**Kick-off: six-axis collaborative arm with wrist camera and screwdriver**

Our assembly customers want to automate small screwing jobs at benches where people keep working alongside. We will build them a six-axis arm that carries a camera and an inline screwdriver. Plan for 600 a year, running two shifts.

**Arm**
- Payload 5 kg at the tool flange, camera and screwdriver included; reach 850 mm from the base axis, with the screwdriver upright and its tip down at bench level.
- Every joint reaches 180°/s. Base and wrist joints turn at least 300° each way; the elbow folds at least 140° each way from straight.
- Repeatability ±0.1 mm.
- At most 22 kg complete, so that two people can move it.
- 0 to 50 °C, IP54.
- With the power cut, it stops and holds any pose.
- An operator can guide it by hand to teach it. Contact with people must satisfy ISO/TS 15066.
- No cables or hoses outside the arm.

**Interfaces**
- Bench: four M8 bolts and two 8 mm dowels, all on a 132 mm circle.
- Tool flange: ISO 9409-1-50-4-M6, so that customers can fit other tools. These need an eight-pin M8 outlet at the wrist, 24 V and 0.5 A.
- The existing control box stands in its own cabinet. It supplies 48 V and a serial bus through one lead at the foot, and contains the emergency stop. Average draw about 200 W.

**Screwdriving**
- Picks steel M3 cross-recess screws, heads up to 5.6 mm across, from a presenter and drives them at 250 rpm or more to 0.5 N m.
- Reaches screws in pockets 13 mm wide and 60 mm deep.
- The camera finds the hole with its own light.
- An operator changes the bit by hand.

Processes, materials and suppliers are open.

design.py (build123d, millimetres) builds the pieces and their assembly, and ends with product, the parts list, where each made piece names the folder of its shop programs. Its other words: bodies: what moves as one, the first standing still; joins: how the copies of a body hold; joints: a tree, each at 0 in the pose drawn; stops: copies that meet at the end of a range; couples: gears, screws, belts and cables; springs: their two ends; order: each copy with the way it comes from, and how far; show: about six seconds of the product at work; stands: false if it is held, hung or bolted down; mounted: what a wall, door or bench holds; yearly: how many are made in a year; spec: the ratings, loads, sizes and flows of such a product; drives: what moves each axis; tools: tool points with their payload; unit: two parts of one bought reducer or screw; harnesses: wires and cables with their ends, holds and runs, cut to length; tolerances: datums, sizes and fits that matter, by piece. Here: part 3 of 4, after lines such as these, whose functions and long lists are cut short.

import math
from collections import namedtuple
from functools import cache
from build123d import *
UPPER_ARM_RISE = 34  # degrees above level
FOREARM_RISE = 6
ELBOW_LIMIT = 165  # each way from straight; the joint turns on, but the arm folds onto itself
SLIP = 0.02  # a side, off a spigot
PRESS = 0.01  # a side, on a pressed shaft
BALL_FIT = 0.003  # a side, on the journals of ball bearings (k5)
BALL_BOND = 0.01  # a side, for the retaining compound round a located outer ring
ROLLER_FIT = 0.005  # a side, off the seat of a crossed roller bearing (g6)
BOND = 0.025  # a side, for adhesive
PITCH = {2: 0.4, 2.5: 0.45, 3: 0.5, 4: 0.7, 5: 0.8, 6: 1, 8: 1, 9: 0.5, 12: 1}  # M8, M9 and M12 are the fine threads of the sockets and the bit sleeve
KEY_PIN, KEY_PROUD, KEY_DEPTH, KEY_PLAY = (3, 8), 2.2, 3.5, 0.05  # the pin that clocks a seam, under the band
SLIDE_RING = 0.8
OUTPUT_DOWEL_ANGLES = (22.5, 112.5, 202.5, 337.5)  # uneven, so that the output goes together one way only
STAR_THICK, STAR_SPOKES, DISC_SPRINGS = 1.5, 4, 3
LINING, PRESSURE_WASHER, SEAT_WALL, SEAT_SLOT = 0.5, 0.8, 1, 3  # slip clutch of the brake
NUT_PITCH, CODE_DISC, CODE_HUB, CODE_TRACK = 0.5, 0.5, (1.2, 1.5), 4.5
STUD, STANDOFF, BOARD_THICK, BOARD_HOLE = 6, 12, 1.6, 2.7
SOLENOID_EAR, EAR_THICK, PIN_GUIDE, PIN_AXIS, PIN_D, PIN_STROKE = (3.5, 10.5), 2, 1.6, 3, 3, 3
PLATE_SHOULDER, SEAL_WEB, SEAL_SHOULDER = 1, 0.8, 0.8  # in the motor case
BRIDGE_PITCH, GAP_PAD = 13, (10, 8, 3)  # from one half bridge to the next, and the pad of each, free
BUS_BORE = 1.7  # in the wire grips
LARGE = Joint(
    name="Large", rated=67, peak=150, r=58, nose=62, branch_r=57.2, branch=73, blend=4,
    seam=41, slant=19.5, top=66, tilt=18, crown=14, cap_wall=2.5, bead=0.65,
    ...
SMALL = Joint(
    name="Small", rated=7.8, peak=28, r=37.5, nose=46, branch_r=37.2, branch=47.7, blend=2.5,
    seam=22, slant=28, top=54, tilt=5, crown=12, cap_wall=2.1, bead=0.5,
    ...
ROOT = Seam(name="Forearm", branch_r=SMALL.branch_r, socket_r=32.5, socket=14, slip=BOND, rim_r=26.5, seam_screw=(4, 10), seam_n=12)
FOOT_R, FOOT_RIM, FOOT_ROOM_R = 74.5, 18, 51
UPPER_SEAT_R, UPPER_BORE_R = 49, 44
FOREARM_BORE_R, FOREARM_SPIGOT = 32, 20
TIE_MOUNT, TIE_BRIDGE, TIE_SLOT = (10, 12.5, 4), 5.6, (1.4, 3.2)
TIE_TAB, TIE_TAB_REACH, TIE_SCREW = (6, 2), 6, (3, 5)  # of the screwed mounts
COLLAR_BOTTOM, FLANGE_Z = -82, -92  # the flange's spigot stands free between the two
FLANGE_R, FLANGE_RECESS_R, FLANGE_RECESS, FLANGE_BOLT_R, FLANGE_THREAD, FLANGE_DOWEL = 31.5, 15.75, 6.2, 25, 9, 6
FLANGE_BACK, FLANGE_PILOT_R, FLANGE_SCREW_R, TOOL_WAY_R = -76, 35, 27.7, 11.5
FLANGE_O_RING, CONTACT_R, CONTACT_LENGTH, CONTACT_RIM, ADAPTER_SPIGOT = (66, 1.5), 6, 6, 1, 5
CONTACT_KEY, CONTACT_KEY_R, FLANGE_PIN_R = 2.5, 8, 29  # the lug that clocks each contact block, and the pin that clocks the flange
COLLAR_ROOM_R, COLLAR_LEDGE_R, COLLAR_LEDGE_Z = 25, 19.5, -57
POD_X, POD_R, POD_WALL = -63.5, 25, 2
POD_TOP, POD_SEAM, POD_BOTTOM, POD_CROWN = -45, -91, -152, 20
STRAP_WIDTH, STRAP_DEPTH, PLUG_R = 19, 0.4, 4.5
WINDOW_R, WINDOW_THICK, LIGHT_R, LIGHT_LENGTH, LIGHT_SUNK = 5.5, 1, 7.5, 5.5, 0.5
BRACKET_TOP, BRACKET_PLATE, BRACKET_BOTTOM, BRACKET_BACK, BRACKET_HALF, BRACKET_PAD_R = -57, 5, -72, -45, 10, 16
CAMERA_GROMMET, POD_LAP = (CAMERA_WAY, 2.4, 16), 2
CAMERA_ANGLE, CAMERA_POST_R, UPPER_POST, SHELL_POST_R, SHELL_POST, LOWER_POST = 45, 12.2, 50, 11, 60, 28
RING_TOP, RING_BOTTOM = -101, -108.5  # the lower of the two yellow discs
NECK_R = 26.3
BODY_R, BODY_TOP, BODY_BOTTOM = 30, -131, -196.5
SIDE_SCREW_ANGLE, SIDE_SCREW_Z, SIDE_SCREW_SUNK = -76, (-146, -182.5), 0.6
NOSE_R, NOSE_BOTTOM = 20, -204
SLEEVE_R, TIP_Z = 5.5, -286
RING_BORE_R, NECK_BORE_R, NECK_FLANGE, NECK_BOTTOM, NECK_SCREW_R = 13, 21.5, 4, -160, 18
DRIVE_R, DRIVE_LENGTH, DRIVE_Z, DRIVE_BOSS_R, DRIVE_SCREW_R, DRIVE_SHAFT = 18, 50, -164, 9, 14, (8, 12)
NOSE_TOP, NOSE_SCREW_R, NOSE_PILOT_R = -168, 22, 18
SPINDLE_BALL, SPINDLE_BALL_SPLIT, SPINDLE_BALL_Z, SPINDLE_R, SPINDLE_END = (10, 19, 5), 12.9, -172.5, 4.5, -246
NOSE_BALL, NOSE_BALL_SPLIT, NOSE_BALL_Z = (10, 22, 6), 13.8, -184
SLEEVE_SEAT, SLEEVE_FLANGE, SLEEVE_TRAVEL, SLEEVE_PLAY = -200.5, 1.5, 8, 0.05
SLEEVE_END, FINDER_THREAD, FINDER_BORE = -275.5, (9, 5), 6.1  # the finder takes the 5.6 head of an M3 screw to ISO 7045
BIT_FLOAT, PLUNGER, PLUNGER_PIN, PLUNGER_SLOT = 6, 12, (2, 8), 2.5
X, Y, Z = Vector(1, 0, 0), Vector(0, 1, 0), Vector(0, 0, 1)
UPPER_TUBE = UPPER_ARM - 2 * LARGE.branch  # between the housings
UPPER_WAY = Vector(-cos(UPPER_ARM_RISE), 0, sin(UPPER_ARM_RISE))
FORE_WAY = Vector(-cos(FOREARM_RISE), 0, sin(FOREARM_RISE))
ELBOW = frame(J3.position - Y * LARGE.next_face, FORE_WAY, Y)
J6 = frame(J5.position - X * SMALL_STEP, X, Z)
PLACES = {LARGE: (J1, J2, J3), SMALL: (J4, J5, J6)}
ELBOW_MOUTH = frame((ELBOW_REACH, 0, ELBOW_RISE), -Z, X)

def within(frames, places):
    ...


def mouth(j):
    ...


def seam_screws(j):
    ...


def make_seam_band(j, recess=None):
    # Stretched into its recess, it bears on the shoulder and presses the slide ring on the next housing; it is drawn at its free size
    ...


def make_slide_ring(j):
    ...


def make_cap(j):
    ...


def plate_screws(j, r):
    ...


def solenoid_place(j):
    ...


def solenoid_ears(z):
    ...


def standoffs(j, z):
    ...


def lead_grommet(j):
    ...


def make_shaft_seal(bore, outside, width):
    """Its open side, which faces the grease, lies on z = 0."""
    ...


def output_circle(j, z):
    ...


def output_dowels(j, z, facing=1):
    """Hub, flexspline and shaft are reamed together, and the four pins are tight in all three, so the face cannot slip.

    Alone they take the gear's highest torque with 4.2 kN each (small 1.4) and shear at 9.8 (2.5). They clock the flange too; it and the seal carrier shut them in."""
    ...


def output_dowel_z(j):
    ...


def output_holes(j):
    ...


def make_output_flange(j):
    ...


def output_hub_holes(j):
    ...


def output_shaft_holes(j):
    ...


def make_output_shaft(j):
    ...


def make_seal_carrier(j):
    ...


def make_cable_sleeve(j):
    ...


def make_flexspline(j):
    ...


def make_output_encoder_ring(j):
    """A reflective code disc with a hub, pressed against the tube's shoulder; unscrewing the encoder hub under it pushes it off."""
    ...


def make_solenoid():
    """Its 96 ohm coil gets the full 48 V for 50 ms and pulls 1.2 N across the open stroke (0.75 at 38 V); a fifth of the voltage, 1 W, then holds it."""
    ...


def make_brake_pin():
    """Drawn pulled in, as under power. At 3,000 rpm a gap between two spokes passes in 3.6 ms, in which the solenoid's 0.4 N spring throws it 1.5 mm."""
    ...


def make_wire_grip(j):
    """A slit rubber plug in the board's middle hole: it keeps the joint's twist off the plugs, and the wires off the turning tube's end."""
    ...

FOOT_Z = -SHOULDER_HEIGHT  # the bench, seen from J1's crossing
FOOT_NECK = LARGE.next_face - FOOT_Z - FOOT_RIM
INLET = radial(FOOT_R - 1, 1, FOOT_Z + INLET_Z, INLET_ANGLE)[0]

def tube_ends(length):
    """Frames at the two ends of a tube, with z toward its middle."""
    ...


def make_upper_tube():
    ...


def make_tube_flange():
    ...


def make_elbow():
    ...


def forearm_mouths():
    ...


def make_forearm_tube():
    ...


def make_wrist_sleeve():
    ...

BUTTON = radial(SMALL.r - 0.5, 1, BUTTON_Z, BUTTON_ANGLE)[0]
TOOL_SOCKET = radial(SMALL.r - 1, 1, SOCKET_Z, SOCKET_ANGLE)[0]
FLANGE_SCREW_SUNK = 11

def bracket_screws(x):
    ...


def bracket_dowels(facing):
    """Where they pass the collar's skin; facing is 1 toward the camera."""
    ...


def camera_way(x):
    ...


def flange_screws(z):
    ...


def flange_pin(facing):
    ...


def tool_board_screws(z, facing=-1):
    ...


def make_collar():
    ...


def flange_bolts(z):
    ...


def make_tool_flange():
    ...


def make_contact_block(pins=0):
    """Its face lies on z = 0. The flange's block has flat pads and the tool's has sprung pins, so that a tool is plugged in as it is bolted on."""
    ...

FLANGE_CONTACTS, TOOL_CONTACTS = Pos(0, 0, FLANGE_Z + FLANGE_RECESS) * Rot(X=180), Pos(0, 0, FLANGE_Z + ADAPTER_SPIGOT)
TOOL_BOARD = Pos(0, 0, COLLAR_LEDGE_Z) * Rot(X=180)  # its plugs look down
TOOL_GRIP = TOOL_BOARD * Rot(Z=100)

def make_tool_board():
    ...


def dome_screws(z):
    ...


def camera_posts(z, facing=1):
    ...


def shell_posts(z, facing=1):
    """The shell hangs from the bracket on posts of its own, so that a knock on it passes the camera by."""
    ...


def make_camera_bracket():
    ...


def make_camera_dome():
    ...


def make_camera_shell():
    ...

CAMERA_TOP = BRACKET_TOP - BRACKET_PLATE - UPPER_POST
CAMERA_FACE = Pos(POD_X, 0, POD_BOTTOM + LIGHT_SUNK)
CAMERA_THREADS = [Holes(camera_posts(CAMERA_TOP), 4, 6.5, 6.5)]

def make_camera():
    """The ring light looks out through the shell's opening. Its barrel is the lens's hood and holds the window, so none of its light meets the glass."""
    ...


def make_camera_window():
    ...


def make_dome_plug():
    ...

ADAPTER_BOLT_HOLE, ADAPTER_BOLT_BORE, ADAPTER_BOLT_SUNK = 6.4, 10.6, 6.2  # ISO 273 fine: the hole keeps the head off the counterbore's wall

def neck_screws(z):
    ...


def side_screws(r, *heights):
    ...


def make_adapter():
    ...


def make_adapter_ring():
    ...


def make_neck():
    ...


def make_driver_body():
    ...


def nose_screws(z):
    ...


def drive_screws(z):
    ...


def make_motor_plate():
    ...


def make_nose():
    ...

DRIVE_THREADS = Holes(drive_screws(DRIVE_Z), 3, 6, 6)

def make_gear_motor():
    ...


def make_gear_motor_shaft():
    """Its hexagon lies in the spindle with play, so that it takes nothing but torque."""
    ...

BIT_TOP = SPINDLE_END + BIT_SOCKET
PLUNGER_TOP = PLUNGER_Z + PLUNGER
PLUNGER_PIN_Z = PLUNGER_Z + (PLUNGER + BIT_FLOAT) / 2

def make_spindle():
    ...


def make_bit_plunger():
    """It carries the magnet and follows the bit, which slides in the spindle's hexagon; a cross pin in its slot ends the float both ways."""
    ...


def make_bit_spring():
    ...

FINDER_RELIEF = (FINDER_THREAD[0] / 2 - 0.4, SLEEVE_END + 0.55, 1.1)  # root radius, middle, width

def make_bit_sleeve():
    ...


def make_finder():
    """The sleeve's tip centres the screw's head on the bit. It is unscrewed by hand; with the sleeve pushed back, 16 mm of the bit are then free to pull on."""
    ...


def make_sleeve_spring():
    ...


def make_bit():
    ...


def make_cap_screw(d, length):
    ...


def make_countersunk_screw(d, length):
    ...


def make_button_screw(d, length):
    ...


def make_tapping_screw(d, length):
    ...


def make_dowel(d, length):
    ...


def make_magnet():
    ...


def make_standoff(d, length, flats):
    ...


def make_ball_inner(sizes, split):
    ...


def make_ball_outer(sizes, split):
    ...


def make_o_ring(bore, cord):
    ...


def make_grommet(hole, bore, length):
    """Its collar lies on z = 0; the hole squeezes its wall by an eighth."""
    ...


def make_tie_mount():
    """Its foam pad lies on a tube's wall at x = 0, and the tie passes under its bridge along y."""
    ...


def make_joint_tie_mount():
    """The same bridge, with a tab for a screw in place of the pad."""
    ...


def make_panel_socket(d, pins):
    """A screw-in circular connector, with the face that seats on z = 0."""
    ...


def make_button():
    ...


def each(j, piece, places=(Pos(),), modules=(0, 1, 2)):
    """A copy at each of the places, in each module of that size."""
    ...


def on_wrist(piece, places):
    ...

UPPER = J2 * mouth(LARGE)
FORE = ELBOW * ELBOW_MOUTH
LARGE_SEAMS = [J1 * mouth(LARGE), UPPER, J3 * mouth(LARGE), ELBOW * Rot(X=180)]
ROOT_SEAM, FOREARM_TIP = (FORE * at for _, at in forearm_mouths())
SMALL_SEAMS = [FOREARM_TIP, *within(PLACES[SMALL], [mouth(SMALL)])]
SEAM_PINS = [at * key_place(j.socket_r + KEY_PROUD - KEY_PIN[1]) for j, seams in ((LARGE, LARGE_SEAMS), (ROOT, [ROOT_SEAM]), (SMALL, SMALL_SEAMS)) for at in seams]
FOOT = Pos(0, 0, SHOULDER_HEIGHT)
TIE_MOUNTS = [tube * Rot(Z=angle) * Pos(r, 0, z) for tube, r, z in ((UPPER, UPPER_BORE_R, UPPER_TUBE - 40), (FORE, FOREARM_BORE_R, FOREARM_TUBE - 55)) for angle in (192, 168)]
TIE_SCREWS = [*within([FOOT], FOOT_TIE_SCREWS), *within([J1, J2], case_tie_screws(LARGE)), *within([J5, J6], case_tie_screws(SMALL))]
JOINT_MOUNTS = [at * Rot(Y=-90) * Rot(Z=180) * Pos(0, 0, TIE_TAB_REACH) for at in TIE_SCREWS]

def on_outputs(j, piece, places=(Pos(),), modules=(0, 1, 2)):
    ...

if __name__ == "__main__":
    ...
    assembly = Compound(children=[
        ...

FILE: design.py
        *on_outputs(SMALL, make_flexspline(SMALL)),  # Small flexspline
        *on_outputs(SMALL, make_output_shaft(SMALL)),  # Small output shaft
        *on_outputs(SMALL, make_seal_carrier(SMALL)),  # Small seal carrier
        *on_outputs(SMALL, make_shaft_seal(*SMALL.inner_seal), [Pos(0, 0, SMALL.carrier_top) * Rot(X=180)]),  # Small inner seal
        *on_outputs(SMALL, make_output_encoder_ring(SMALL)),  # Small output encoder ring
        *on_outputs(SMALL, make_cable_sleeve(SMALL)),  # Small cable sleeve
        *on_outputs(SMALL, make_slide_ring(SMALL)),  # Small slide ring
        *on_outputs(SMALL, make_cap_screw(*SMALL.output_screw), output_circle(SMALL, SMALL.web_z)),  # Small output screw
        *on_outputs(SMALL, make_dowel(*SMALL.dowel), output_dowels(SMALL, output_dowel_z(SMALL))),  # Small output dowel
        *each(LARGE, make_cap(LARGE), modules=(0,)),  # Base cap
        *each(LARGE, make_cap(LARGE), modules=(1, 2)),  # Large cap
        *each(SMALL, make_cap(SMALL)),  # Small cap
        *on_outputs(LARGE, make_output_flange(LARGE), modules=(1, 2)),  # Large output flange
        *on_outputs(SMALL, make_output_flange(SMALL), modules=(0, 1)),  # Small output flange
        *[copy for j in PLACES for copy in each(j, make_countersunk_screw(2.5, 8), plate_screws(j, j.case_r - 0.2))],  # Plate screw
        *[copy for j in PLACES for copy in each(j, make_solenoid(), [solenoid_place(j)])],  # Brake solenoid
        *[copy for j in PLACES for copy in each(j, make_brake_pin(), [solenoid_place(j)])],  # Brake pin
        *[copy for j in PLACES for copy in each(j, make_cap_screw(2.5, 6), within([solenoid_place(j)], solenoid_ears(EAR_THICK)))],  # Solenoid screw
        *[copy for j in PLACES for copy in each(j, make_cap_screw(2.5, 6), standoffs(j, j.board_z + BOARD_THICK))],  # Board screw
        *[at * make_seam_band(LARGE) for at in LARGE_SEAMS[:3]],  # Large seam band
        LARGE_SEAMS[3] * make_seam_band(LARGE),  # Elbow seam band-1
        *[at * make_seam_band(SMALL) for at in SMALL_SEAMS],  # Small seam band
        ROOT_SEAM * make_seam_band(ROOT),  # Forearm seam band-1
        FOOT * Pos(0, 0, LARGE.next_face) * make_seam_band(LARGE, FOOT_NECK),  # Foot seam band-1
        J6 * Pos(0, 0, SMALL.next_face) * make_seam_band(SMALL),  # Collar seam band-1
        *[at * make_dowel(*KEY_PIN) for at in SEAM_PINS],  # Seam pin
        *[ROOT_SEAM * at * make_countersunk_screw(*ROOT.seam_screw) for at in seam_screws(ROOT)],  # Forearm seam screw
        *[at * make_countersunk_screw(*LARGE.seam_screw) for at in within(LARGE_SEAMS, seam_screws(LARGE))],  # Large seam screw
        *[at * make_countersunk_screw(*SMALL.seam_screw) for at in within(SMALL_SEAMS, seam_screws(SMALL))],  # Small seam screw
        UPPER * make_upper_tube(),  # Upper arm tube-1
        *[UPPER * end * make_tube_flange() for end in tube_ends(UPPER_TUBE)],  # Tube flange
        ELBOW * make_elbow(),  # Elbow bend-1
        FORE * make_forearm_tube(),  # Forearm tube-1
        *[at * make_tie_mount() for at in TIE_MOUNTS],  # Tie mount
        *[at * make_joint_tie_mount() for at in JOINT_MOUNTS],  # Joint tie mount
        *[at * Pos(0, 0, TIE_TAB[1]) * make_button_screw(*TIE_SCREW) for at in TIE_SCREWS],  # Tie mount screw
        *each(LARGE, make_wire_grip(LARGE), [Pos(0, 0, LARGE.board_z)]),  # Large wire grip
        *each(SMALL, make_wire_grip(SMALL), [Pos(0, 0, SMALL.board_z)]),  # Small wire grip
        J6 * TOOL_GRIP * make_wire_grip(SMALL),  # Small wire grip-4
        SMALL_SEAMS[1] * make_wrist_sleeve(),  # Wrist sleeve-1
        J6 * make_collar(),  # Collar-1
        J6 * BUTTON * make_button(),  # Guide button-1
        J6 * TOOL_SOCKET * make_panel_socket(8, 8),  # Tool socket-1
        J6 * TOOL_BOARD * make_tool_board(),  # Tool board-1
        *on_wrist(make_cap_screw(2.5, 6), tool_board_screws(COLLAR_LEDGE_Z - BOARD_THICK)),  # Board screw
        J6 * make_tool_flange(),  # Tool flange-1
        J6 * Pos(FLANGE_PIN_R, 0, FLANGE_BACK - KEY_PIN[1] / 2) * make_dowel(*KEY_PIN),  # Flange pin-1
        J6 * Pos(0, 0, FLANGE_BACK - 0.4 * FLANGE_O_RING[1]) * make_o_ring(*FLANGE_O_RING),  # Flange O-ring-1
        *on_wrist(make_cap_screw(3, 10), flange_screws(FLANGE_Z + FLANGE_SCREW_SUNK)),  # Flange screw
        J6 * FLANGE_CONTACTS * make_contact_block(),  # Flange contact block-1
        J6 * TOOL_CONTACTS * make_contact_block(FLANGE_RECESS - ADAPTER_SPIGOT),  # Tool contact block-1
        J6 * make_camera_bracket(),  # Camera bracket-1
        *on_wrist(make_grommet(*CAMERA_GROMMET), camera_way(BRACKET_BACK)),  # Camera grommet
        *on_wrist(make_cap_screw(3, 14), bracket_screws(BRACKET_BACK)),  # Bracket screw
        *on_wrist(make_standoff(4, UPPER_POST, 7), camera_posts(CAMERA_TOP)),  # Upper camera post
        *on_wrist(Pos(0, 0, -KEY_PIN[1] / 2) * make_dowel(*KEY_PIN), bracket_dowels(1)),  # Bracket dowel
        *on_wrist(make_standoff(3, SHELL_POST, 5.5), shell_posts(BRACKET_TOP - BRACKET_PLATE, -1)),  # Shell post
        *on_wrist(make_standoff(3, LOWER_POST, 5.5), shell_posts(BRACKET_TOP - BRACKET_PLATE - SHELL_POST, -1)),  # Lower camera post
        *on_wrist(make_cap_screw(4, 10), camera_posts(BRACKET_TOP)),  # Post screw
        *on_wrist(make_button_screw(3, 6), shell_posts(POD_BOTTOM, -1)),  # Shell screw
        J6 * make_camera(),  # Camera-1
        J6 * make_camera_dome(),  # Camera dome-1
        *on_wrist(make_tapping_screw(2.2, 9.5), dome_screws(BRACKET_TOP - BRACKET_PLATE)),  # Dome screw
        J6 * Pos(POD_X, 0, POD_TOP - STRAP_DEPTH) * make_dome_plug(),  # Dome plug-1
        J6 * make_camera_shell(),  # Camera shell-1
        J6 * CAMERA_FACE * Pos(0, 0, WINDOW_THICK) * make_camera_window(),  # Camera window-1
        J6 * make_adapter(),  # Tool adapter-1
        J6 * Pos(FLANGE_BOLT_R, 0, FLANGE_Z - 8) * make_dowel(FLANGE_DOWEL, 14),  # Tool dowel-1
        *on_wrist(make_cap_screw(6, 10), flange_bolts(RING_TOP + ADAPTER_BOLT_SUNK)),  # Tool bolt, thread lock
        J6 * make_adapter_ring(),  # Adapter ring-1
        J6 * make_neck(),  # Driver neck-1
        *on_wrist(make_cap_screw(3, 20), neck_screws(RING_BOTTOM - NECK_FLANGE)),  # Neck screw
        J6 * make_driver_body(),  # Driver body-1
        *on_wrist(make_countersunk_screw(3, 8), side_screws(BODY_R - SIDE_SCREW_SUNK, *SIDE_SCREW_Z)),  # Side screw
        J6 * make_nose(),  # Driver nose-1
        J6 * make_motor_plate(),  # Motor plate-1
        *on_wrist(make_cap_screw(3, 10), drive_screws(NOSE_TOP - 1.5) + nose_screws(DRIVE_Z)),  # Motor plate screw
        J6 * make_gear_motor(),  # Spindle gear motor-1
        J6 * make_gear_motor_shaft(),  # Spindle gear motor shaft-1
        J6 * make_spindle(),  # Spindle-1
        J6 * Pos(0, 0, NOSE_BALL_Z) * make_ball_inner(NOSE_BALL, NOSE_BALL_SPLIT),  # Nose bearing inner ring-1
        J6 * Pos(0, 0, NOSE_BALL_Z) * make_ball_outer(NOSE_BALL, NOSE_BALL_SPLIT),  # Nose bearing outer ring-1
        J6 * Pos(0, 0, SPINDLE_BALL_Z) * make_ball_inner(SPINDLE_BALL, SPINDLE_BALL_SPLIT),  # Spindle bearing inner ring-1
        J6 * Pos(0, 0, SPINDLE_BALL_Z) * make_ball_outer(SPINDLE_BALL, SPINDLE_BALL_SPLIT),  # Spindle bearing outer ring-1
        J6 * make_bit_sleeve(),  # Bit sleeve-1
        J6 * Pos(0, 0, SLEEVE_SEAT + SLEEVE_FLANGE) * make_sleeve_spring(),  # Sleeve spring-1
        J6 * make_finder(),  # Screw finder-1
        J6 * Pos(0, 0, PLUNGER_TOP) * make_bit_spring(),  # Bit spring-1
        J6 * make_bit_plunger(),  # Bit plunger-1
        J6 * Pos(-PLUNGER_PIN[1] / 2, 0, PLUNGER_PIN_Z) * Rot(Y=90) * make_dowel(*PLUNGER_PIN),  # Plunger pin-1
        J6 * Pos(0, 0, BIT_TOP) * make_magnet(),  # Bit magnet-1
        J6 * Pos(0, 0, BIT_TOP) * make_bit(),  # Bit-1
    ])


# ================================================================ pieces
GREY, TEAL, DARK, YELLOW = "#c6c6c8", "#2490b2", "#4c4c4e", "#f8e620"
AL, CAST, STEEL = "aluminium 6061-T6", "aluminium A356", "alloy steel 42CrMo4"


def made(folder, material, finish="aluminium"):
    return {"folder": folder, "material": material, "finish": finish}


def bought(name, material, finish, grams, **more):
    return {"bought": name, "material": material, "finish": finish, "grams": grams, **more}


# All machine screws go in with thread lock, but for the earth screw; the shell screws, which touch ABS, have a nylon patch instead.
def screw(standard, d, length, finish="blackened steel"):
    return {"bought": f"{standard} M{d}x{length}", "finish": finish}


def thread(male, d, start, end, pitch=None):
    return {"male": male, "d": d, "pitch": pitch or PITCH[d], "from": list(start), "to": list(end)}


def standoff(d, length, flats, grams, metal="brass"):
    return bought(f"male-female hexagon standoff M{d} x {length} + 6, {flats} across flats, {metal}", metal, metal, grams,
                  threads=[thread(True, d, (0, 0, -1.5 * PITCH[d]), (0, 0, -STUD)), thread(False, d, (0, 0, length), (0, 0, length - 2 * d))])


def grommet(hole, bore, length):
    return bought(f"rubber sleeve grommet for a {hole:g} mm hole, bore {bore:g}, {length:g} long", "rubber NBR", "black rubber", round((hole**2 - bore**2) * length / 900, 1))


def hardened_dowel(d, length):
    return bought(f"hardened dowel pin ISO 8734, {d} m6 x {length}", "hardened steel", "bright steel", round(d * d * length / 162, 1))


def shaft_seal(bore, outside, width):
    return bought(f"rotary shaft seal {bore} x {outside} x {width}, nbr", "rubber NBR", "black rubber", 1.5)


def wire_grip(j):
    return bought(f"slit two-hole rubber grommet for a {2 * j.grip_r} mm hole, bores {j.power_bore:g} and {BUS_BORE:g}", "rubber NBR", "black rubber", round(j.grip_r**2 / 90, 1))

def module_pieces(j, gear, motor, roller, ball, grams):
    size, cord = j.name.lower(), 2 * j.spline_r
    pieces = {name: made(f"{size}_{name.replace(' ', '_')}", *rest) for name, *rest in (
        ("housing", CAST, GREY + " paint"), ("cap", "ABS", TEAL + " plastic"), ("gasket", "foam", "black foam"),
        ("seam band", "rubber NBR", GREY + " rubber"), ("slide ring", "PTFE", GREY + " plastic"),
        ("gear case", AL), ("motor case", AL), ("rear plate", AL), ("clamp ring", AL), ("output flange", AL), ("output hub", "aluminium 7075-T6"),
        ("output shaft", STEEL, "steel"), ("motor shaft", STEEL, "steel"), ("encoder hub", "stainless steel 303", "steel"), ("brake seat", "phosphor bronze", "bronze"),
        ("seal carrier", AL), ("star wheel", "spring steel", "blackened steel"), ("pressure washer", "spring steel", "blackened steel"),
        ("drive board", "FR4", "green"))}
    for name, start in (("motor shaft", j.thread_z), ("encoder hub", j.hub_z)):
        pieces[name]["threads"] = [thread(name == "motor shaft", 2 * j.shaft_r, (0, 0, start), (0, 0, j.shaft_top), NUT_PITCH)]
    pieces |= {
        "circular spline": bought(gear, "ductile iron", "grey steel", grams["circular spline"]),
        "flexspline": bought(gear, "alloy steel", "bright steel", grams["flexspline"]),
        "wave generator": bought(gear, "bearing steel", "bright steel", grams["wave generator"]),
        "stator": bought(motor, "laminated silicon steel", "steel", grams["stator"]),
        "end winding": bought(motor, "copper, potted", "copper", grams["end winding"]),
        "rotor": bought(motor, "steel ring with neodymium magnets", "nickel", grams["rotor"]),
        "roller bearing outer ring": bought(roller, "bearing steel", "bright steel", grams["roller"][0]),
        "roller bearing inner ring": bought(roller, "bearing steel", "bright steel", grams["roller"][1]),
        "ball bearing outer ring": {"bought": ball},
        "ball bearing inner ring": {"bought": ball},
        "shaft seal": shaft_seal(*j.seal), "inner seal": shaft_seal(*j.inner_seal),
        "wave spring": bought("wave spring washer {:g} x {:g} x {:g}".format(*j.wave_spring) + f", {j.wave_free} high, {j.preload} N at {j.wave_fitted}",
                              "spring steel", "blackened steel", grams["wave spring"], flexible=True),
        "cable sleeve": bought(f"thin-wall nylon tube {2 * j.tube_bore_r} x 0.4, {j.tube_top - j.web_z:g} long", "nylon PA6", "white plastic", grams["sleeve"]),
        "lead grommet": grommet(*lead_grommet(j)),
        "O-ring": {"bought": f"ORING {cord:g}x2"},
        "disc spring": bought(f"disc spring {2 * j.hub_r} x {2 * j.seat_r + 0.2:g} x {j.disc_spring[0]}, {j.disc_spring[1]} high, {j.brake_force} N at {j.disc_spring[2]}",
                              "spring steel", "blackened steel", grams["disc spring"]),
        "brake lining": bought(f"dry friction washer {2 * j.hub_r} x {2 * j.seat_r + 0.2:g} x {LINING}, friction 0.35", "resin-bonded friction lining", "brown", 0.2),
        "motor encoder ring": bought(f"absolute optical encoder disc, reflective, {2 * j.disc_r:g} x {2 * (j.disc_r - CODE_TRACK):g}", "stainless steel", "bright steel", 2),
        "output encoder ring": bought(f"absolute optical encoder disc with hub, reflective, {2 * j.code_r:g} x {2 * j.code_seat_r:g} H7", "stainless steel", "bright steel", 3),
        "output dowel": hardened_dowel(*j.dowel), "wire grip": wire_grip(j), "board standoff": standoff(2.5, STANDOFF, 5, 1.9),
        "clamp screw": screw("ISO4762", *j.clamp_screw), "spline screw": screw("ISO4762", *j.spline_screw),
        "output screw": screw("ISO4762", *j.output_screw), "seam screw": screw("ISO10642", *j.seam_screw)}
    return {f"{j.name} {name}": entry for name, entry in pieces.items()}


BRAKE = "brake solenoid with sprung stop pin, 96 ohm, 48 V to pull in, 1.5 W continuous, stroke 3, spring 0.4 N"
GEAR_MOTOR = "flat brushless planetary gear motor 36 mm, 48 V, 300 rpm, 0.6 N m, hexagon output, with driver, encoder and torque sensor"
# At 180 degrees a second the motors turn at 3,000 rpm, and their windings give 38 and 35 V against the 48 V rail.
PIECES = {
    **module_pieces(LARGE, "strain wave reducer, hollow cup component set 25, 100 to 1, 67 N m", "frameless torque motor 85 x 13, bore 51, 48 V, 1.4 N m, 120 mNm/A, with thermistor",
                    "crossed roller bearing 60 x 90 x 13, split outer ring, sealed, 24.3 kN", "BEARING 6805",
                    {"circular spline": 210, "flexspline": 84, "wave generator": 126, "stator": 164, "end winding": 84, "rotor": 120, "roller": (173, 127), "sleeve": 2.4, "disc spring": 1.9, "wave spring": 0.8}),
    **module_pieces(SMALL, "strain wave reducer, hollow cup component set 14, 100 to 1, 7.8 N m", "frameless torque motor 50 x 8, bore 26, 48 V, 0.25 N m, 110 mNm/A",
                    "crossed roller bearing 30 x 55 x 10, split outer ring, sealed, 8.36 kN", "BEARING 6802",
                    {"circular spline": 45, "flexspline": 18, "wave generator": 27, "stator": 40, "end winding": 21.5, "rotor": 33, "roller": (70.7, 49.3), "sleeve": 0.9, "disc spring": 0.55, "wave spring": 0.3}),
    "Base cap": made("large_cap", "ABS", GREY + " plastic"),
    "Elbow seam band": made("large_seam_band", "rubber NBR", TEAL + " rubber"),
    "Collar seam band": made("small_seam_band", "rubber NBR", DARK + " rubber"),
    "Forearm seam band": made("forearm_seam_band", "rubber NBR", GREY + " rubber"),
    "Foot seam band": made("foot_seam_band", "rubber NBR", GREY + " rubber"),
    "Foot": made("foot", AL, GREY + " paint"),
    "Upper arm tube": made("upper_tube", AL, GREY + " paint"),
    "Tube flange": made("tube_flange", AL, GREY + " paint"),
    "Elbow bend": made("elbow", CAST, TEAL + " paint"),
    "Forearm tube": made("forearm_tube", AL, GREY + " paint"),
    "Wrist sleeve": made("wrist_sleeve", AL),
    "Collar": made("collar", AL, DARK + " paint"),
    "Tool flange": made("tool_flange", AL, DARK + " anodised aluminium"),
    "Tool board": made("tool_board", "FR4", "green"),
    "Camera bracket": made("camera_bracket", AL),
    "Camera dome": made("camera_dome", "ABS", DARK + " plastic"),
    "Camera shell": made("camera_shell", "ABS", "#d8d8da plastic"),
    "Tool adapter": made("adapter", AL, YELLOW + " paint"),
    "Adapter ring": made("adapter_ring", AL, YELLOW + " paint"),
    "Driver neck": made("neck", AL, DARK + " paint"),
    "Driver body": made("driver_body", "aluminium 6063-T6", YELLOW + " paint"),
    "Driver nose": made("nose", AL, DARK + " paint"),
    "Motor plate": made("motor_plate", AL),
    "Spindle": made("spindle", "stainless steel 303", "steel"),  # not magnetic, so that the magnet's flux goes down the bit to the screw
    "Bit sleeve": made("bit_sleeve", "brass C360", "nickel") | {"threads": [thread(False, FINDER_THREAD[0], Z * SLEEVE_END, Z * (SLEEVE_END + FINDER_THREAD[1] + 1))]},
    "Screw finder": made("screw_finder", "brass C360", "nickel") | {"threads": [thread(True, FINDER_THREAD[0], Z * (SLEEVE_END + FINDER_RELIEF[2]), Z * (SLEEVE_END + FINDER_THREAD[1]))]},
    "Bit plunger": made("bit_plunger", "brass C360", "brass"),
    "Bit spring": made("bit_spring", "spring steel", "steel"),
    "Sleeve spring": made("sleeve_spring", "spring steel", "steel"),
    "Brake solenoid": bought(BRAKE, "steel and copper", "zinc steel", 14),
    "Brake pin": bought(BRAKE, "hardened steel", "bright steel", 1.7),
    "Heat block": made("heat_block", AL),
    "Gap pad": bought("soft thermal gap pad {} x {} x {}, 6 W/mK, insulating, self-adhesive".format(*GAP_PAD), "silicone", "grey rubber", 0.7),
    "Spindle gear motor": bought(GEAR_MOTOR, "steel", "steel", 190, threads=[thread(False, 3, at.position, at.position + Z * DRIVE_THREADS.depth) for at in DRIVE_THREADS.places]),
    "Spindle gear motor shaft": bought(GEAR_MOTOR, "steel", "bright steel", 5),
    "Spindle bearing inner ring": {"bought": "BEARING 6800"},
    "Spindle bearing outer ring": {"bought": "BEARING 6800"},
    "Nose bearing inner ring": {"bought": "BEARING 6900"},
    "Nose bearing outer ring": {"bought": "BEARING 6900"},
    "Bit": bought("screwdriver bit PH1 x 50, 6 mm blade, ISO 1173 hexagon 6.3", "hardened tool steel", "steel", 11),
    "Bit magnet": {"bought": "MAGNET 6x3"},
    "Camera": bought("smart camera module with lens and ring light, sealed to IP54, 24 V, 2 W, RS-485, with leads", "aluminium", "black", 30,
                     threads=[thread(False, holes.d, at.position, (at * Pos(0, 0, -holes.depth)).position) for holes in CAMERA_THREADS for at in holes.places]),
    "Camera window": bought(f"glass window {2 * WINDOW_R:g} x {WINDOW_THICK}", "glass", "clear", 0.25),
    "Dome plug": bought("domed blanking plug for a 9 mm hole, chrome plated", "ABS", "chrome", 0.3),
    "Guide button": bought("sealed flush push button 13 mm, 24 V, 50 mA, with leads", "PC", DARK + " plastic", 3),
    "Arm cable socket": bought("circular connector M12 L, 5 pins, panel, 63 V, 16 A, with leads", "brass", "nickel", 18, threads=[thread(True, 12, (0, 0, 0), (0, 0, -7))]),
    "Tool socket": bought("circular connector M8 A, 8 pins, panel, 30 V, 1.5 A, with leads", "brass", "nickel", 7, threads=[thread(True, 8, (0, 0, 0), (0, 0, -7))]),
    "Upper camera post": standoff(4, UPPER_POST, 7, 16, "stainless steel"),
    "Shell post": standoff(3, SHELL_POST, 5.5, 12, "stainless steel"),
    "Lower camera post": standoff(3, LOWER_POST, 5.5, 5, "stainless steel"),
    "Flange O-ring": {"bought": "ORING {}x{}".format(*FLANGE_O_RING)},
    "Flange contact block": bought("sealed pogo target connector 12 mm, keyed, 4 pads, 60 V, 2 A, with leads", "PBT", "black plastic", 1.5),
    "Tool contact block": bought("pogo pin connector 12 mm, keyed, 4 pins, 60 V, 2 A, with leads", "PBT", "black plastic", 1.5),
    "Camera grommet": grommet(*CAMERA_GROMMET),
    "Tie mount": bought("self-adhesive cable tie mount 10 x 12.5", "nylon PA6", "white plastic", 0.3),
    "Joint tie mount": bought("screw-on cable tie mount 6 x 12 for M3, heat-stabilised", "nylon PA6", "black plastic", 0.2),
    "Seam pin": hardened_dowel(*KEY_PIN), "Flange pin": hardened_dowel(*KEY_PIN), "Bracket dowel": hardened_dowel(*KEY_PIN), "Plunger pin": hardened_dowel(*PLUNGER_PIN),
    "Flange screw": bought("socket head sealing screw M3 x 10, with an O-ring under its head", "stainless steel", "steel", 0.9, threads=[thread(True, 3, (0, 0, 0), (0, 0, -10))]),
    "Tool dowel": {"bought": "ISO2338 6x14"},
    "Dome screw": {"bought": "TAPPING 2.2x9.5"},
    "Earth screw": screw("ISO4762", 4, 6, "zinc steel"), "Plate screw": screw("ISO10642", 2.5, 8), "Solenoid screw": screw("ISO4762", 2.5, 6),
    "Board screw": screw("ISO4762", 2.5, 6), "Bracket screw": screw("ISO4762", 3, 14), "Heat block screw": screw("ISO4762", 2.5, 10), "Tie mount screw": screw("ISO7380", *TIE_SCREW),
    "Post screw": screw("ISO4762", 4, 10), "Shell screw": screw("ISO7380", 3, 6), "Tool bolt, thread lock": screw("ISO4762", 6, 10), "Neck screw": screw("ISO4762", 3, 20),
    "Side screw": screw("ISO10642", 3, 8, "#cc5a0c paint"), "Motor plate screw": screw("ISO4762", 3, 10), "Forearm seam screw": screw("ISO10642", *ROOT.seam_screw),
}


# ================================================================ bodies, joints and order of assembly
def copies(name, count, lot=0):
    return [f"{name}-{lot * count + n + 1}" for n in range(count)]


def spot(at, x=0.0, y=0.0, z=0.0):
    return [round(v, 4) for v in (at * Pos(x, y, z)).position]


def way(at, x=0.0, y=0.0, z=0.0):
    return [round(v, 6) for v in ((at * Pos(x, y, z)).position - at.position).normalized()]


def put(names, direction, travel):
    return {"put": [names] if isinstance(names, str) else names, "from": direction, "travel": travel}


def screwed(names, places):
    """Screws that each come in along their own axis."""
    return [put(name, way(at, z=1), 14) for name, at in zip(names, places)]


def joint_mounts(pair):
    return [*copies("Joint tie mount", 2, pair), *copies("Tie mount screw", 2, pair)]


def joint_mount_steps(pair):
    return [put(name, way(TIE_SCREWS[2 * pair + k % 2], z=1), 30) for k, name in enumerate(joint_mounts(pair))]


def seam_pin(k):
    return put(f"Seam pin-{k + 1}", way(SEAM_PINS[k], z=1), 10)


PINNED = ("output hub", "flexspline", "output shaft")


class Module:
    """One of the six axes: its copies, and the links that its housing and its output belong to."""

    def __init__(self, number, name, housing, output):
        self.number, self.name, self.housing, self.output = number, name, housing, output
        self.j, self.k = (LARGE, SMALL)[number // 3], number % 3
        self.at = PLACES[self.j][self.k]
        self.rear, self.front = way(self.at, z=1), way(self.at, z=-1)
        self.output_first = number < 2  # J1 and J2 turn their own housings
        self.flange = {0: "Foot-1", 5: "Collar-1"}.get(number, f"{self.j.name} output flange-{1 + (number + 1) % 2}")
        self.cap = ("Base cap-1", *copies("Large cap", 2), *copies("Small cap", 3))[number]
        self.solenoid, self.pin = f"Brake solenoid-{number + 1}", f"Brake pin-{number + 1}"
        self.grip = self["wire grip"]
        self.block, self.block_screws, self.pads = (self.shared(name, count * (self.j is LARGE)) for name, count in (("Heat block", 1), ("Heat block screw", 2), ("Gap pad", 3)))
        self.seam = {1: 0, 2: 3, 3: 7, 4: 8}.get(number)  # where its output flange goes, counted from the foot
        self.mounts = {0: 1, 1: 2, 4: 3, 5: 4}.get(number)  # which pair of tie mounts is on its motor case

    def __getitem__(self, name):
        return f"{self.j.name} {name}-{self.k + 1}"

    def several(self, name, count):
        return copies(f"{self.j.name} {name}", count, self.k)

    def shared(self, name, count):
        return copies(name, count, self.number)

    def fixed_copies(self):
        return [*(self[n] for n in ("housing", "gasket", "gear case", "motor case", "rear plate", "clamp ring", "drive board", "circular spline", "stator",
                                    "roller bearing outer ring", "shaft seal", "O-ring", "lead grommet", "wave spring")),
                *self.several("end winding", 2), *self.several("ball bearing outer ring", 2), *self.several("clamp screw", self.j.clamp_n),
                *self.several("spline screw", self.j.spline_n), *self.shared("Plate screw", 3), *self.shared("Solenoid screw", 2),
                *self.several("board standoff", 4), *self.shared("Board screw", 4), self.cap, self.solenoid, self.grip,
                *self.block, *self.block_screws, *self.pads, *(joint_mounts(self.mounts) if self.mounts else [])]

    def output_copies(self):
        return [*(self[n] for n in ("output hub", "output shaft", "flexspline", "roller bearing inner ring", "output encoder ring", "slide ring", "cable sleeve", "seal carrier", "inner seal")),
                *self.several("output screw", self.j.output_n), *self.dowels(), self.flange]

    def dowels(self):
        return self.several("output dowel", len(OUTPUT_DOWEL_ANGLES))

    def rotor_copies(self):
        return [*(self[n] for n in ("motor shaft", "rotor", "wave generator", "brake seat", "pressure washer", "encoder hub", "motor encoder ring")),
                *self.several("ball bearing inner ring", 2), *self.several("brake lining", 2), *self.several("disc spring", DISC_SPRINGS)]

    def joins(self):
        """Both outer rings slide home. The front one is bonded, and takes the wave generator's thrust either way; the rear one floats."""
        front, inner = self.several("ball bearing outer ring", 2)[0], self.several("ball bearing inner ring", 2)
        return [*([self[a], self[b], how] for a, b, how in (
            ("stator", "motor case", "glue"), ("rotor", "motor shaft", "glue"), ("shaft seal", "motor case", "press"), ("wave generator", "motor shaft", "press"),
            ("seal carrier", "output shaft", "glue"), ("inner seal", "seal carrier", "press"), ("motor encoder ring", "encoder hub", "glue"),
            ("output encoder ring", "output shaft", "press"), ("cable sleeve", "output shaft", "glue"), ("output shaft", "output hub", "press"),
            ("lead grommet", "rear plate", "press"))),
            *([dowel, self[name], "press"] for dowel in self.dowels() for name in PINNED), [self.grip, self["drive board"], "press"],
            *([pad, *self.block, "glue"] for pad in self.pads),
            [front, self["motor case"], "glue"], *([ring, self["motor shaft"], "press"] for ring in inner), [self.cap, self["housing"], "snap"]]

    def joints(self, travel):
        on, moves = (self.output, self.housing) if self.output_first else (self.housing, self.output)
        return [{"name": self.name, "type": "hinge", "on": on, "moves": moves, "at": spot(self.at, z=self.j.roller_z + self.j.roller[2] / 2), "axis": self.rear, "range": travel},
                {"name": f"{self.name} motor", "type": "hinge", "on": self.housing, "moves": f"{self.name} rotor", "at": spot(self.at, z=self.j.stack_z), "axis": self.rear},
                # The star wheel slips between its friction faces when the pin stops it at speed.
                {"name": f"{self.name} brake slip", "type": "hinge", "on": f"{self.name} rotor", "moves": f"{self.name} star wheel", "at": spot(self.at, z=self.j.star_z),
                 "axis": self.rear, "holds_by": [self.several("brake lining", 2)[0], self["star wheel"]]},
                {"name": f"{self.name} brake", "type": "slide", "on": self.housing, "moves": f"{self.name} brake pin", "at": spot(self.at * solenoid_place(self.j), z=PIN_AXIS),
                 "axis": way(self.at, x=1), "range": [0, PIN_STROKE], "holds_by": [self.pin, self.solenoid]}]

    def steps(self):
        """The module is built and run in by itself, before the arm is. Spline and gear case are clocked true to the motor shaft, within 0.02, as their screws are tightened."""
        j, rear, front, n = self.j, self.rear, self.front, self.name
        balls = list(zip(self.several("ball bearing inner ring", 2), self.several("ball bearing outer ring", 2)))
        under, over = self.several("brake lining", 2)
        sideways = [[2 * v for v in way(self.at, x=-1)], [50 * v for v in rear]]  # the solenoid's nose goes under the encoder hub's rim
        return [
            {"group": f"{n} shaft", "steps": [
                {"put": [self["motor shaft"]]}, put(self["rotor"], rear, 40), put([*balls[0]], front, 35), put([*balls[1]], rear, 25)]},
            {"group": f"{n} output", "steps": [
                {"put": [self["output hub"]]}, put([self["roller bearing inner ring"], self["roller bearing outer ring"]], front, 20),
                put(self["flexspline"], rear, 20), put(self["output shaft"], rear, 45), put(self.dowels(), front, 35), put(self["cable sleeve"], front, 110),
                put(self["seal carrier"], rear, 80), put(self["inner seal"], rear, 75)]},
            {"group": f"{n} cartridge", "steps": [
                {"put": [self["motor case"]]}, put(self["shaft seal"], front, 15), put([self["stator"], *self.several("end winding", 2)], rear, 40),
                put(f"@{n} shaft", rear, 65), put(self["wave spring"], rear, 20), put(self["rear plate"], rear, 25), put(self["lead grommet"], rear, 15),
                *screwed(self.shared("Plate screw", 3), within([self.at], plate_screws(j, j.case_r))),
                *(put(name, rear, 15) for name in (self["brake seat"], *self.several("disc spring", DISC_SPRINGS), self["pressure washer"], under, self["star wheel"], over,
                                                   self["encoder hub"])),
                put(self["motor encoder ring"], rear, 10), put(self["wave generator"], front, 20), put(self["circular spline"], front, 15),
                put(self["O-ring"], front, 15), put(self["gear case"], front, 15), put(self.several("spline screw", j.spline_n), front, 60),
                put(f"@{n} output", front, 110), put(self["output encoder ring"], rear, 10)]},
            {"group": n, "steps": [
                {"put": [self["housing"]]}, put(f"@{n} cartridge", front, 120), put(self["clamp ring"], front, 15), put(self.several("clamp screw", j.clamp_n), front, 35),
                {"put": [self.solenoid, self.pin], "path": sideways}, put(self.shared("Solenoid screw", 2), rear, 50), put(self.several("board standoff", 4), rear, 50),
                *(put(names, rear, 50) for names in (self.block, self.block_screws, self.pads) if names),
                put(self["drive board"], rear, 40), put(self.shared("Board screw", 4), rear, 40), *(self.flange_steps() if self.number else []),
                *(joint_mount_steps(self.mounts) if self.mounts else [])]}]

    def flange_steps(self):
        return [put(self["slide ring"], self.front, 15), put(self.flange, self.front, 30), put(self.several("output screw", self.j.output_n), self.front, 70),
                *([] if self.seam is None else [seam_pin(self.seam)])]


LINKS = ("foot", "shoulder housing", "upper arm", "forearm", "wrist 1 link", "wrist 2 link", "tool")
MODULES = [Module(0, "base", LINKS[1], LINKS[0]), Module(1, "shoulder", LINKS[2], LINKS[1]), Module(2, "elbow", LINKS[2], LINKS[3]),
           Module(3, "wrist 1", LINKS[3], LINKS[4]), Module(4, "wrist 2", LINKS[4], LINKS[5]), Module(5, "wrist 3", LINKS[5], LINKS[6])]
SPIGOTS = (MODULES[1].flange, *copies("Tube flange", 2), MODULES[2].flange, "Elbow bend-1", "Wrist sleeve-1", "Wrist sleeve-1", MODULES[3].flange, MODULES[4].flange)
ELBOW_BENT = UPPER_ARM_RISE - FOREARM_RISE
RANGES = {m.name: [-360, 360] for m in MODULES} | {"elbow": [-ELBOW_LIMIT - ELBOW_BENT, ELBOW_LIMIT - ELBOW_BENT]}

BODIES = {
    "foot": ["Arm cable socket-1", "Earth screw-1", "Foot seam band-1", *joint_mounts(0)],
    "shoulder housing": ["Large seam band-1", "Seam pin-1", *copies("Large seam screw", LARGE.seam_n)],
    "upper arm": ["Upper arm tube-1", *copies("Tube flange", 2), *copies("Tie mount", 2), "Large seam band-2", "Large seam band-3", "Seam pin-2", "Seam pin-3",
                  *copies("Large seam screw", LARGE.seam_n, 1), *copies("Large seam screw", LARGE.seam_n, 2)],
    "forearm": ["Elbow bend-1", "Elbow seam band-1", "Forearm tube-1", "Forearm seam band-1", "Wrist sleeve-1", *copies("Large seam screw", LARGE.seam_n, 3),
                *copies("Forearm seam screw", ROOT.seam_n), *copies("Small seam band", 2), *copies("Small seam screw", 2 * SMALL.seam_n), *copies("Tie mount", 2, 1),
                *copies("Seam pin", 7)[3:]],
    "wrist 1 link": ["Small seam band-3", "Seam pin-8", *copies("Small seam screw", SMALL.seam_n, 2)],
    "wrist 2 link": ["Small seam band-4", "Seam pin-9", *copies("Small seam screw", SMALL.seam_n, 3)],
    "tool": [*(f"{name}-1" for name in ("Guide button", "Tool socket", "Tool board", "Tool flange", "Flange pin", "Flange O-ring", "Camera bracket", "Camera", "Camera dome", "Dome plug", "Camera shell",
                                        "Camera window", "Tool adapter", "Tool dowel", "Adapter ring", "Driver neck", "Driver body", "Driver nose", "Motor plate",
                                        "Spindle gear motor", "Spindle bearing outer ring", "Nose bearing outer ring", "Sleeve spring", "Camera grommet",
                                        "Collar seam band", "Flange contact block", "Tool contact block")),
             *copies("Board screw", 2, 12), *copies("Flange screw", 6), *copies("Motor plate screw", 8), "Small wire grip-4",
             *(copy for name in ("Bracket screw", "Bracket dowel", "Upper camera post", "Shell post", "Lower camera post", "Post screw", "Shell screw", "Dome screw") for copy in copies(name, 2)),
             *(copy for name in ("Tool bolt, thread lock", "Neck screw", "Side screw") for copy in copies(name, 4))],
    "spindle": ["Spindle-1", "Spindle gear motor shaft-1", "Spindle bearing inner ring-1", "Nose bearing inner ring-1", "Plunger pin-1", "Bit spring-1"],
    "bit": ["Bit plunger-1", "Bit magnet-1", "Bit-1"],
    "sleeve": ["Bit sleeve-1", "Screw finder-1"],
}
for module in MODULES:
    BODIES[module.housing] += module.fixed_copies()
    BODIES[module.output] += module.output_copies()
    BODIES[f"{module.name} rotor"] = module.rotor_copies()
    BODIES[f"{module.name} star wheel"] = [module["star wheel"]]
    BODIES[f"{module.name} brake pin"] = [module.pin]


def band_step(band):
    return {"put": [band], "in_place": "opened"}


def seam_steps(j, seams, k, band):
    return [*screwed(copies(f"{j.name} seam screw", j.seam_n, k), within([seams[k]], seam_screws(j))), band_step(band)]


ABOVE, BELOW, OUTWARD = [0, 0, 1], [0, 0, -1], [-1, 0, 0]
SIDE_SCREWS = screwed(copies("Side screw", 4), side_screws(BODY_R, *SIDE_SCREW_Z))
STICK_ON = [{"put": [name], "path": [way(at, x=-1), [80 * v for v in way(at, z=1)]]} for name, at in zip(copies("Tie mount", 4), TIE_MOUNTS)]
ORDER = [
    *(step for module in MODULES for step in module.steps()),
    {"group": "upper tube", "steps": [{"put": ["Upper arm tube-1"]}, put("Tube flange-1", way(UPPER, z=-1), 30), seam_pin(1), put("Tube flange-2", way(UPPER, z=1), 30), seam_pin(2),
                                      *STICK_ON[:2]]},
    {"group": "wrist sleeve", "steps": [{"put": ["Wrist sleeve-1"]}, seam_pin(5), seam_pin(6)]},
    {"group": "tool flange", "steps": [{"put": ["Tool flange-1"]}, put("Flange O-ring-1", ABOVE, 10), put("Flange contact block-1", BELOW, 20)]},
    {"group": "tool adapter", "steps": [{"put": ["Tool adapter-1"]}, put("Tool contact block-1", ABOVE, 15)]},
    {"group": "camera", "steps": [{"put": ["Camera-1"]}, put(copies("Upper camera post", 2), ABOVE, 15), put("Camera window-1", BELOW, 10)]},
    {"group": "plunger", "steps": [{"put": ["Bit plunger-1"]}, put("Bit magnet-1", BELOW, 10)]},
    {"group": "spindle", "steps": [
        {"put": ["Spindle-1"]}, put(["Spindle bearing inner ring-1", "Spindle bearing outer ring-1"], ABOVE, 15), put(["Nose bearing inner ring-1", "Nose bearing outer ring-1"], BELOW, 75),
        put("Bit spring-1", BELOW, 50), put("@plunger", BELOW, 35), put("Plunger pin-1", way(J6, x=1), 15)]},
    {"group": "spindle drive", "steps": [
        {"put": ["Spindle gear motor-1", "Spindle gear motor shaft-1"]}, put("Motor plate-1", BELOW, 20), put(copies("Motor plate screw", 4), BELOW, 20), put("@spindle", BELOW, 20)]},
    {"group": "screwdriver", "steps": [
        {"put": ["Driver nose-1"]}, put("Bit sleeve-1", ABOVE, 125), put("Sleeve spring-1", ABOVE, 40), put("@spindle drive", ABOVE, 110),
        put(copies("Motor plate screw", 4, 1), ABOVE, 60), put("Driver body-1", BELOW, 160), *SIDE_SCREWS[2:], put("Bit-1", BELOW, 50), put("Screw finder-1", BELOW, 20)]},
    {"group": "pedestal", "steps": [
        {"put": ["@base"]}, put("@shoulder", way(LARGE_SEAMS[0], z=1), 30), *seam_steps(LARGE, LARGE_SEAMS, 0, "Large seam band-1"),
        *MODULES[0].flange_steps(), band_step("Foot seam band-1"), *joint_mount_steps(0), put("Arm cable socket-1", way(INLET, z=1), 15), put("Earth screw-1", BELOW, 30)]},
    {"put": ["@pedestal"]},
    put("@upper tube", list(UPPER_WAY), 30), *seam_steps(LARGE, LARGE_SEAMS, 1, "Large seam band-2"),
    put("@elbow", list(UPPER_WAY), 30), *seam_steps(LARGE, LARGE_SEAMS, 2, "Large seam band-3"),
    put("Elbow bend-1", way(ELBOW, z=1), 30), *seam_steps(LARGE, LARGE_SEAMS, 3, "Elbow seam band-1"),
    seam_pin(4), put("Forearm tube-1", list(FORE_WAY), 30), *seam_steps(ROOT, [ROOT_SEAM], 0, "Forearm seam band-1"), *STICK_ON[2:],
    put("@wrist sleeve", list(FORE_WAY), 30), *seam_steps(SMALL, SMALL_SEAMS, 0, "Small seam band-1"),
    *(step for k in (1, 2, 3) for step in (put(f"@wrist {k}", way(SMALL_SEAMS[k], z=-1), 30), *seam_steps(SMALL, SMALL_SEAMS, k, f"Small seam band-{k + 1}"))),
    band_step("Collar seam band-1"),
    put("Tool board-1", BELOW, 35), put(copies("Board screw", 2, 12), BELOW, 35), put("Small wire grip-4", BELOW, 35),
    put("Guide button-1", way(BUTTON, z=1), 15), put("Tool socket-1", way(TOOL_SOCKET, z=1), 15),
    put(copies("Bracket dowel", 2), OUTWARD, 10), put("Camera bracket-1", OUTWARD, 20), put(copies("Bracket screw", 2), OUTWARD, 50), put("Camera grommet-1", OUTWARD, 50),
    put(copies("Shell post", 2), BELOW, 15), put(copies("Lower camera post", 2), BELOW, 15), put("@camera", BELOW, 100), put(copies("Post screw", 2), ABOVE, 15),
    {"put": ["Camera dome-1"], "path": [[0, 0, 42], [-40, 0, 0]]}, put(copies("Dome screw", 2), BELOW, 14), put("Dome plug-1", ABOVE, 10),
    put("Camera shell-1", BELOW, 70), put(copies("Shell screw", 2), BELOW, 15),
    put("Flange pin-1", BELOW, 15), put("@tool flange", BELOW, 20), put(copies("Flange screw", 6), BELOW, 20),
    put("Tool dowel-1", BELOW, 15), put("@tool adapter", BELOW, 20), put(copies("Tool bolt, thread lock", 4), BELOW, 25),
    put("Adapter ring-1", BELOW, 15), put("Driver neck-1", BELOW, 15), put(copies("Neck screw", 4), BELOW, 80),
    put("@screwdriver", BELOW, 55), *SIDE_SCREWS[:2],
    *(put(name, module.rear, 50) for module in MODULES for name in (module.grip, module["gasket"], module.cap)),
]


# ================================================================ close sizes
def fit(r, z, size, **more):
    return {"at": [0, r, z], "size": size, **more}


def level(r, z, at=Pos()):
    """A face in the chain that sets the gap of a turning seam, or the load of a spring."""
    return {"at": spot(at, 0, r, z), "place": 0.025}


def socket_fit(j, at):
    return {"at": spot(at, z=-1), "d": 2 * j.socket_r, "size": "H7"}


def socket_depth(j, at):
    """The output flange bottoms in the socket, so its depth sets the slide ring's room."""
    return [level((j.socket_r + j.band_r) / 2, 0, at), level((j.way_r + j.socket_r) / 2, -j.socket, at)]


def centred(r, z, size):
    """A seat in the chain that centres the wave generator in the circular spline."""
    return fit(r, z, size, position=0.022)


def pin_fits(holes):
    return [{"at": spot(at, z=-1), "d": holes.d, "size": "H7", "position": 0.02} for at in holes.places]


def output_boss_fits(j):
    return [fit(j.roller[0] / 2 - SLIP, j.roller_z + 1.5, "h7"), level(j.roller[0] / 2 + 2, j.roller_z), *pin_fits(output_holes(j)[1])]


def module_tolerances(j):
    ball_seat, ring = j.ball[1] / 2, (j.socket_r + j.branch_r) / 2
    return {
        f"{j.name} housing": [fit(j.bore_r, j.ledge_z - 3, "H7"), socket_fit(j, mouth(j)), *socket_depth(j, mouth(j)), level(j.r - 2, -j.nose), level(j.bore_r - 2, j.ledge_z)],
        f"{j.name} slide ring": [level(ring, -j.nose), level(ring, -j.nose - SLIDE_RING), fit(j.socket_r + 0.1, -j.nose - SLIDE_RING / 2, "H11")],
        f"{j.name} gear case": [centred(j.roller[1] / 2, j.roller_top - 3, "H6"), fit(j.bore_r - j.slip, j.ledge_z - 3, "h7"), centred(j.spline_r, j.spline_z + 1, "H6"),
                                level(j.bore_r - 2, j.ledge_z), level(j.roller[1] / 2 - 1, j.roller_top)],
        f"{j.name} motor case": [centred(ball_seat + BALL_BOND, j.front_z + 2, "JS6"), centred(j.spline_r, j.spline_top - 1, "H6"), centred(j.plate_r, j.plate_z + 2, "H6"),
                                 fit(j.spline_r + BOND, j.stack_z + 2, "H7"), fit(j.seal[1] / 2, j.seal_z + 2, "H8"), level(ball_seat - 0.7, j.front_z),
                                 level(j.plate_r - PLATE_SHOULDER / 2, j.plate_z)],
        f"{j.name} rear plate": [centred(ball_seat, j.rear_z + 2, "H6"), centred(j.plate_r, j.plate_z + 2, "h6"), level(j.plate_r - PLATE_SHOULDER / 2, j.plate_z),
                                 level(ball_seat - 0.7, j.rear_top + j.wave_fitted), level(j.plate_r - PLATE_SHOULDER, j.plate_top)],
        f"{j.name} motor shaft": [*(fit(j.shaft_r + BALL_FIT, z + 2, "js5", ra=0.4) for z in (j.front_z, j.rear_z)), fit(j.cam_r + j.cam_press, j.spline_z + 2, "js5"),
                                  fit(j.rotor_bore_r - BOND, j.stack_z + 2, "h9"), fit(j.inner_seal[0] / 2, j.shaft_end + 2, "h9", ra=0.4),
                                  *(level(j.shaft_r + 0.6, z) for z in (j.front_z + j.ball[2], j.rear_z))],
        f"{j.name} brake seat": [level(j.seat_r + 0.7, j.spring_z), level(j.seat_r - SEAT_WALL / 2, j.hub_z), level(j.seat_r - SEAT_WALL / 2, j.rear_top)],
        f"{j.name} seal carrier": [fit(j.inner_seal[1] / 2, j.carrier_top - 2, "H8"), fit(j.boss_r + BOND, j.nut_top - 1, "H8")],
        f"{j.name} output shaft": [fit(j.boss_r, j.nut_top - 1, "h8"), fit(j.boss_bore_r + 1.5 * PRESS, j.cup_z - 2, "js6"), fit(j.code_seat_r + j.code_press, j.encoder_top, "js6"),
                                   *pin_fits(output_shaft_holes(j)[1])],
        f"{j.name} output hub": [fit(j.roller[0] / 2 - ROLLER_FIT, j.roller_top - 3, "h6"), fit(j.boss_bore_r, j.cup_z - 2, "H6"), *pin_fits(output_hub_holes(j)[1])],
        f"{j.name} output flange": [fit(j.spigot_r, j.next_face, "h7"), level(j.rim_r + 2, j.next_face - j.socket), *output_boss_fits(j)]}


CLOSE_SIZES = {
    **module_tolerances(LARGE), **module_tolerances(SMALL),
    "Foot": [*output_boss_fits(LARGE), level(LARGE.band_r + 1, FOOT_Z + FOOT_RIM)],
    "Upper arm tube": [fit(UPPER_SEAT_R - BOND, z, "h7") for z in (2, UPPER_TUBE - 2)],
    "Tube flange": [fit(UPPER_SEAT_R, 2, "H7"), fit(LARGE.spigot_r, -2, "h7")],
    "Elbow bend": [socket_fit(LARGE, Rot(X=180)), *socket_depth(LARGE, Rot(X=180)), {"at": spot(ELBOW_MOUTH, 0, ROOT.spigot_r, FOREARM_SPIGOT - 3), "size": "h7"}],
    "Forearm tube": [socket_fit(j, at) for j, at in forearm_mouths()],
    "Wrist sleeve": [fit(SMALL.spigot_r, FOREARM_SPIGOT / 2, "h7")],
    "Collar": [*output_boss_fits(SMALL), level(SMALL.band_r + 0.6, SMALL.next_face - SMALL.socket), fit(FLANGE_PILOT_R, FLANGE_BACK - 3, "H7"), *pin_fits(flange_pin(-1))],
    "Tool flange": [fit(FLANGE_RECESS_R, FLANGE_Z + 3, "H7"), fit(FLANGE_R, FLANGE_Z + 3, "h8"), fit(FLANGE_PILOT_R - SLIP, FLANGE_BACK - 3, "h7"), *pin_fits(flange_pin(1))],
    "Tool adapter": [fit(FLANGE_RECESS_R - SLIP, FLANGE_Z + 2, "h7"), fit(RING_BORE_R - SLIP, RING_TOP - 1.5, "h8")],
    "Adapter ring": [fit(RING_BORE_R, RING_TOP - 2, "H8")],
    "Driver neck": [fit(RING_BORE_R - SLIP, RING_BOTTOM + 1.5, "h8"), fit(NECK_R - SLIP, NECK_BOTTOM + 5, "h8")],
    "Driver body": [fit(NECK_R, BODY_TOP - 5, "H8")],
    "Driver nose": [fit(NECK_R - SLIP, NOSE_TOP - 5, "h8"), fit(NOSE_PILOT_R, NOSE_TOP - 2, "H7"), fit(NOSE_BALL[1] / 2, NOSE_BALL_Z + 2, "H7"),
                    fit(SLEEVE_R + SLEEVE_PLAY, NOSE_BOTTOM + 2, "H8")],
    "Motor plate": [fit(NOSE_PILOT_R - SLIP, NOSE_TOP - 0.6, "h7"), fit(SPINDLE_BALL[1] / 2 + BOND, SPINDLE_BALL_Z + 2, "H7")],
    "Spindle": [*(fit(SPINDLE_BALL[0] / 2 + BALL_FIT, z + 2, "js5") for z in (SPINDLE_BALL_Z, NOSE_BALL_Z)), fit(SPINDLE_R - 0.04, SLEEVE_SEAT, "h8")],
    "Bit sleeve": [fit(SPINDLE_R, SLEEVE_SEAT, "H8"), fit(SLEEVE_R, NOSE_BOTTOM, "h8")],
    "Screw finder": [fit(FINDER_BORE / 2, SLEEVE_END, "H9")],
}


# ================================================================ wiring
# Rails:  48 V from the control box through the arm cable socket, 4.2 A as a rule, 7 A without end, 12 A for seconds; it is chained from board to board.
#         Each pole has two wires on two 6 A contacts. The box trips above that, which guards the AWG24 pairs (8 A). The AWG26 pairs (5.3 A) of the wrists hang on the
#         elbow board's outlet J7, behind a slow 5 A fuse: 2.8 A without end, 4.3 A for the seconds in which all three run at full load and speed.
#         J7 has two rows of three pins (5 and 6 are free), J1 and J2 one row of four: the wrists' lead fits no socket that is ahead of the fuse.
#         12 V, 0.2 A, 5 V, 0.1 A and 3.3 V, 0.1 A are made on each drive board; 24 V, 0.7 A and 3.3 V, 0.05 A on the tool board.
# Joints: each motor hangs on its board's three-phase bridge (J5; large 11.3 A, which lifts 5 kg at full reach, 16 A peak, on contacts of 15 and 30 A; small 1.5 A,
#         3.9 A peak, on contacts of 6 A), a large one's thermistor on J8, each brake solenoid on 48 V and two switches in series (J6); two optical chips under the board
#         read the code discs, one for the controller and one for the monitor. All boards share one RS-485 pair.
# Tool:   the spindle's gear motor (48 V through the flange's contacts, J3; 0.6 A, 1.8 A peak), the camera (24 V, J4), the guide button (J5) and the tool socket (J6)
#         hang on the tool board. Electronic fuses switch the contacts (2.1 to 2.5 A) and the socket (0.6 to 0.7 A). Spindle and camera have an RS-485 pair of their own,
#         apart from the joints'; the camera finds the holes by itself, and sends frames only for teaching, while the arm stands.
# Stop:   the stop button and its contactors belong to the control box; it slows the arm, cuts the 48 V and drains the rail through its braking resistor.
#         Under 36 V each board's 12 V shuts off, so the bridges die and every brake pin drops in; so do bridge and pin of a joint whose monitor stops its heartbeat.
def lead(on, at, pitch):
    """Wires that come with a unit: they leave along the frame's z, side by side along its x."""
    return {"on": on, "by": "lead", "at": spot(at), "out": way(at, z=1), "row": way(at, x=1), "pitch": pitch}


def plug(board, ref, **more):
    return {"board": board, "ref": ref, **more}


def harness(name, after, start, points, end, wires, size, amps, cover=None):
    """wires: (net, colour) in the order of the pins, None for a pin that stays free. Among the points, a hold stands as a dict."""
    lengths = iter(CUT_LENGTHS[name])
    via, holds = ["a", next(lengths)], {}
    for point in points:
        if isinstance(point, dict):
            hold = f"hold {len(holds) + 1}"
            holds[hold] = point
            via += [hold, next(lengths)]
        else:
            via.append(point)
    via.append("b")
    return {"name": name, "after": after, "ends": {"a": start, "b": end}, "holds": holds, "runs": [{"via": via, "cover": cover} if cover else via],
            "wires": [[wire[0], f"a.{pin}", f"b.{pin}", f"{size} {wire[1]}", amps] for pin, wire in enumerate(wires, 1) if wire]}


def tied(name, places, k, across):
    """A cable tie round a bundle of that diameter and the bridge of a tie mount."""
    return {"tie": f"{name}-{k + 1}", "at": spot(places[k], -TIE_MOUNT[2] - across / 2 - 0.1), "along": way(places[k], z=1)}


def gripped(grip, j, at, data):
    return {"by": grip, "at": spot(at, *(j.bus_at if data else j.power_at), BOARD_THICK / 2), "along": way(at, z=1), "after": grip}


def from_tube_plug(m, data):
    """From the plug that faces the cable tube, through the board's grip, down the tube and out of the output flange."""
    j = m.j
    return [gripped(m.grip, j, m.at * Pos(0, 0, j.board_z), data), *(spot(m.at, *(j.bus_at if data else j.power_at), z) for z in (0, j.web_z / 2, j.web_z - 2))]
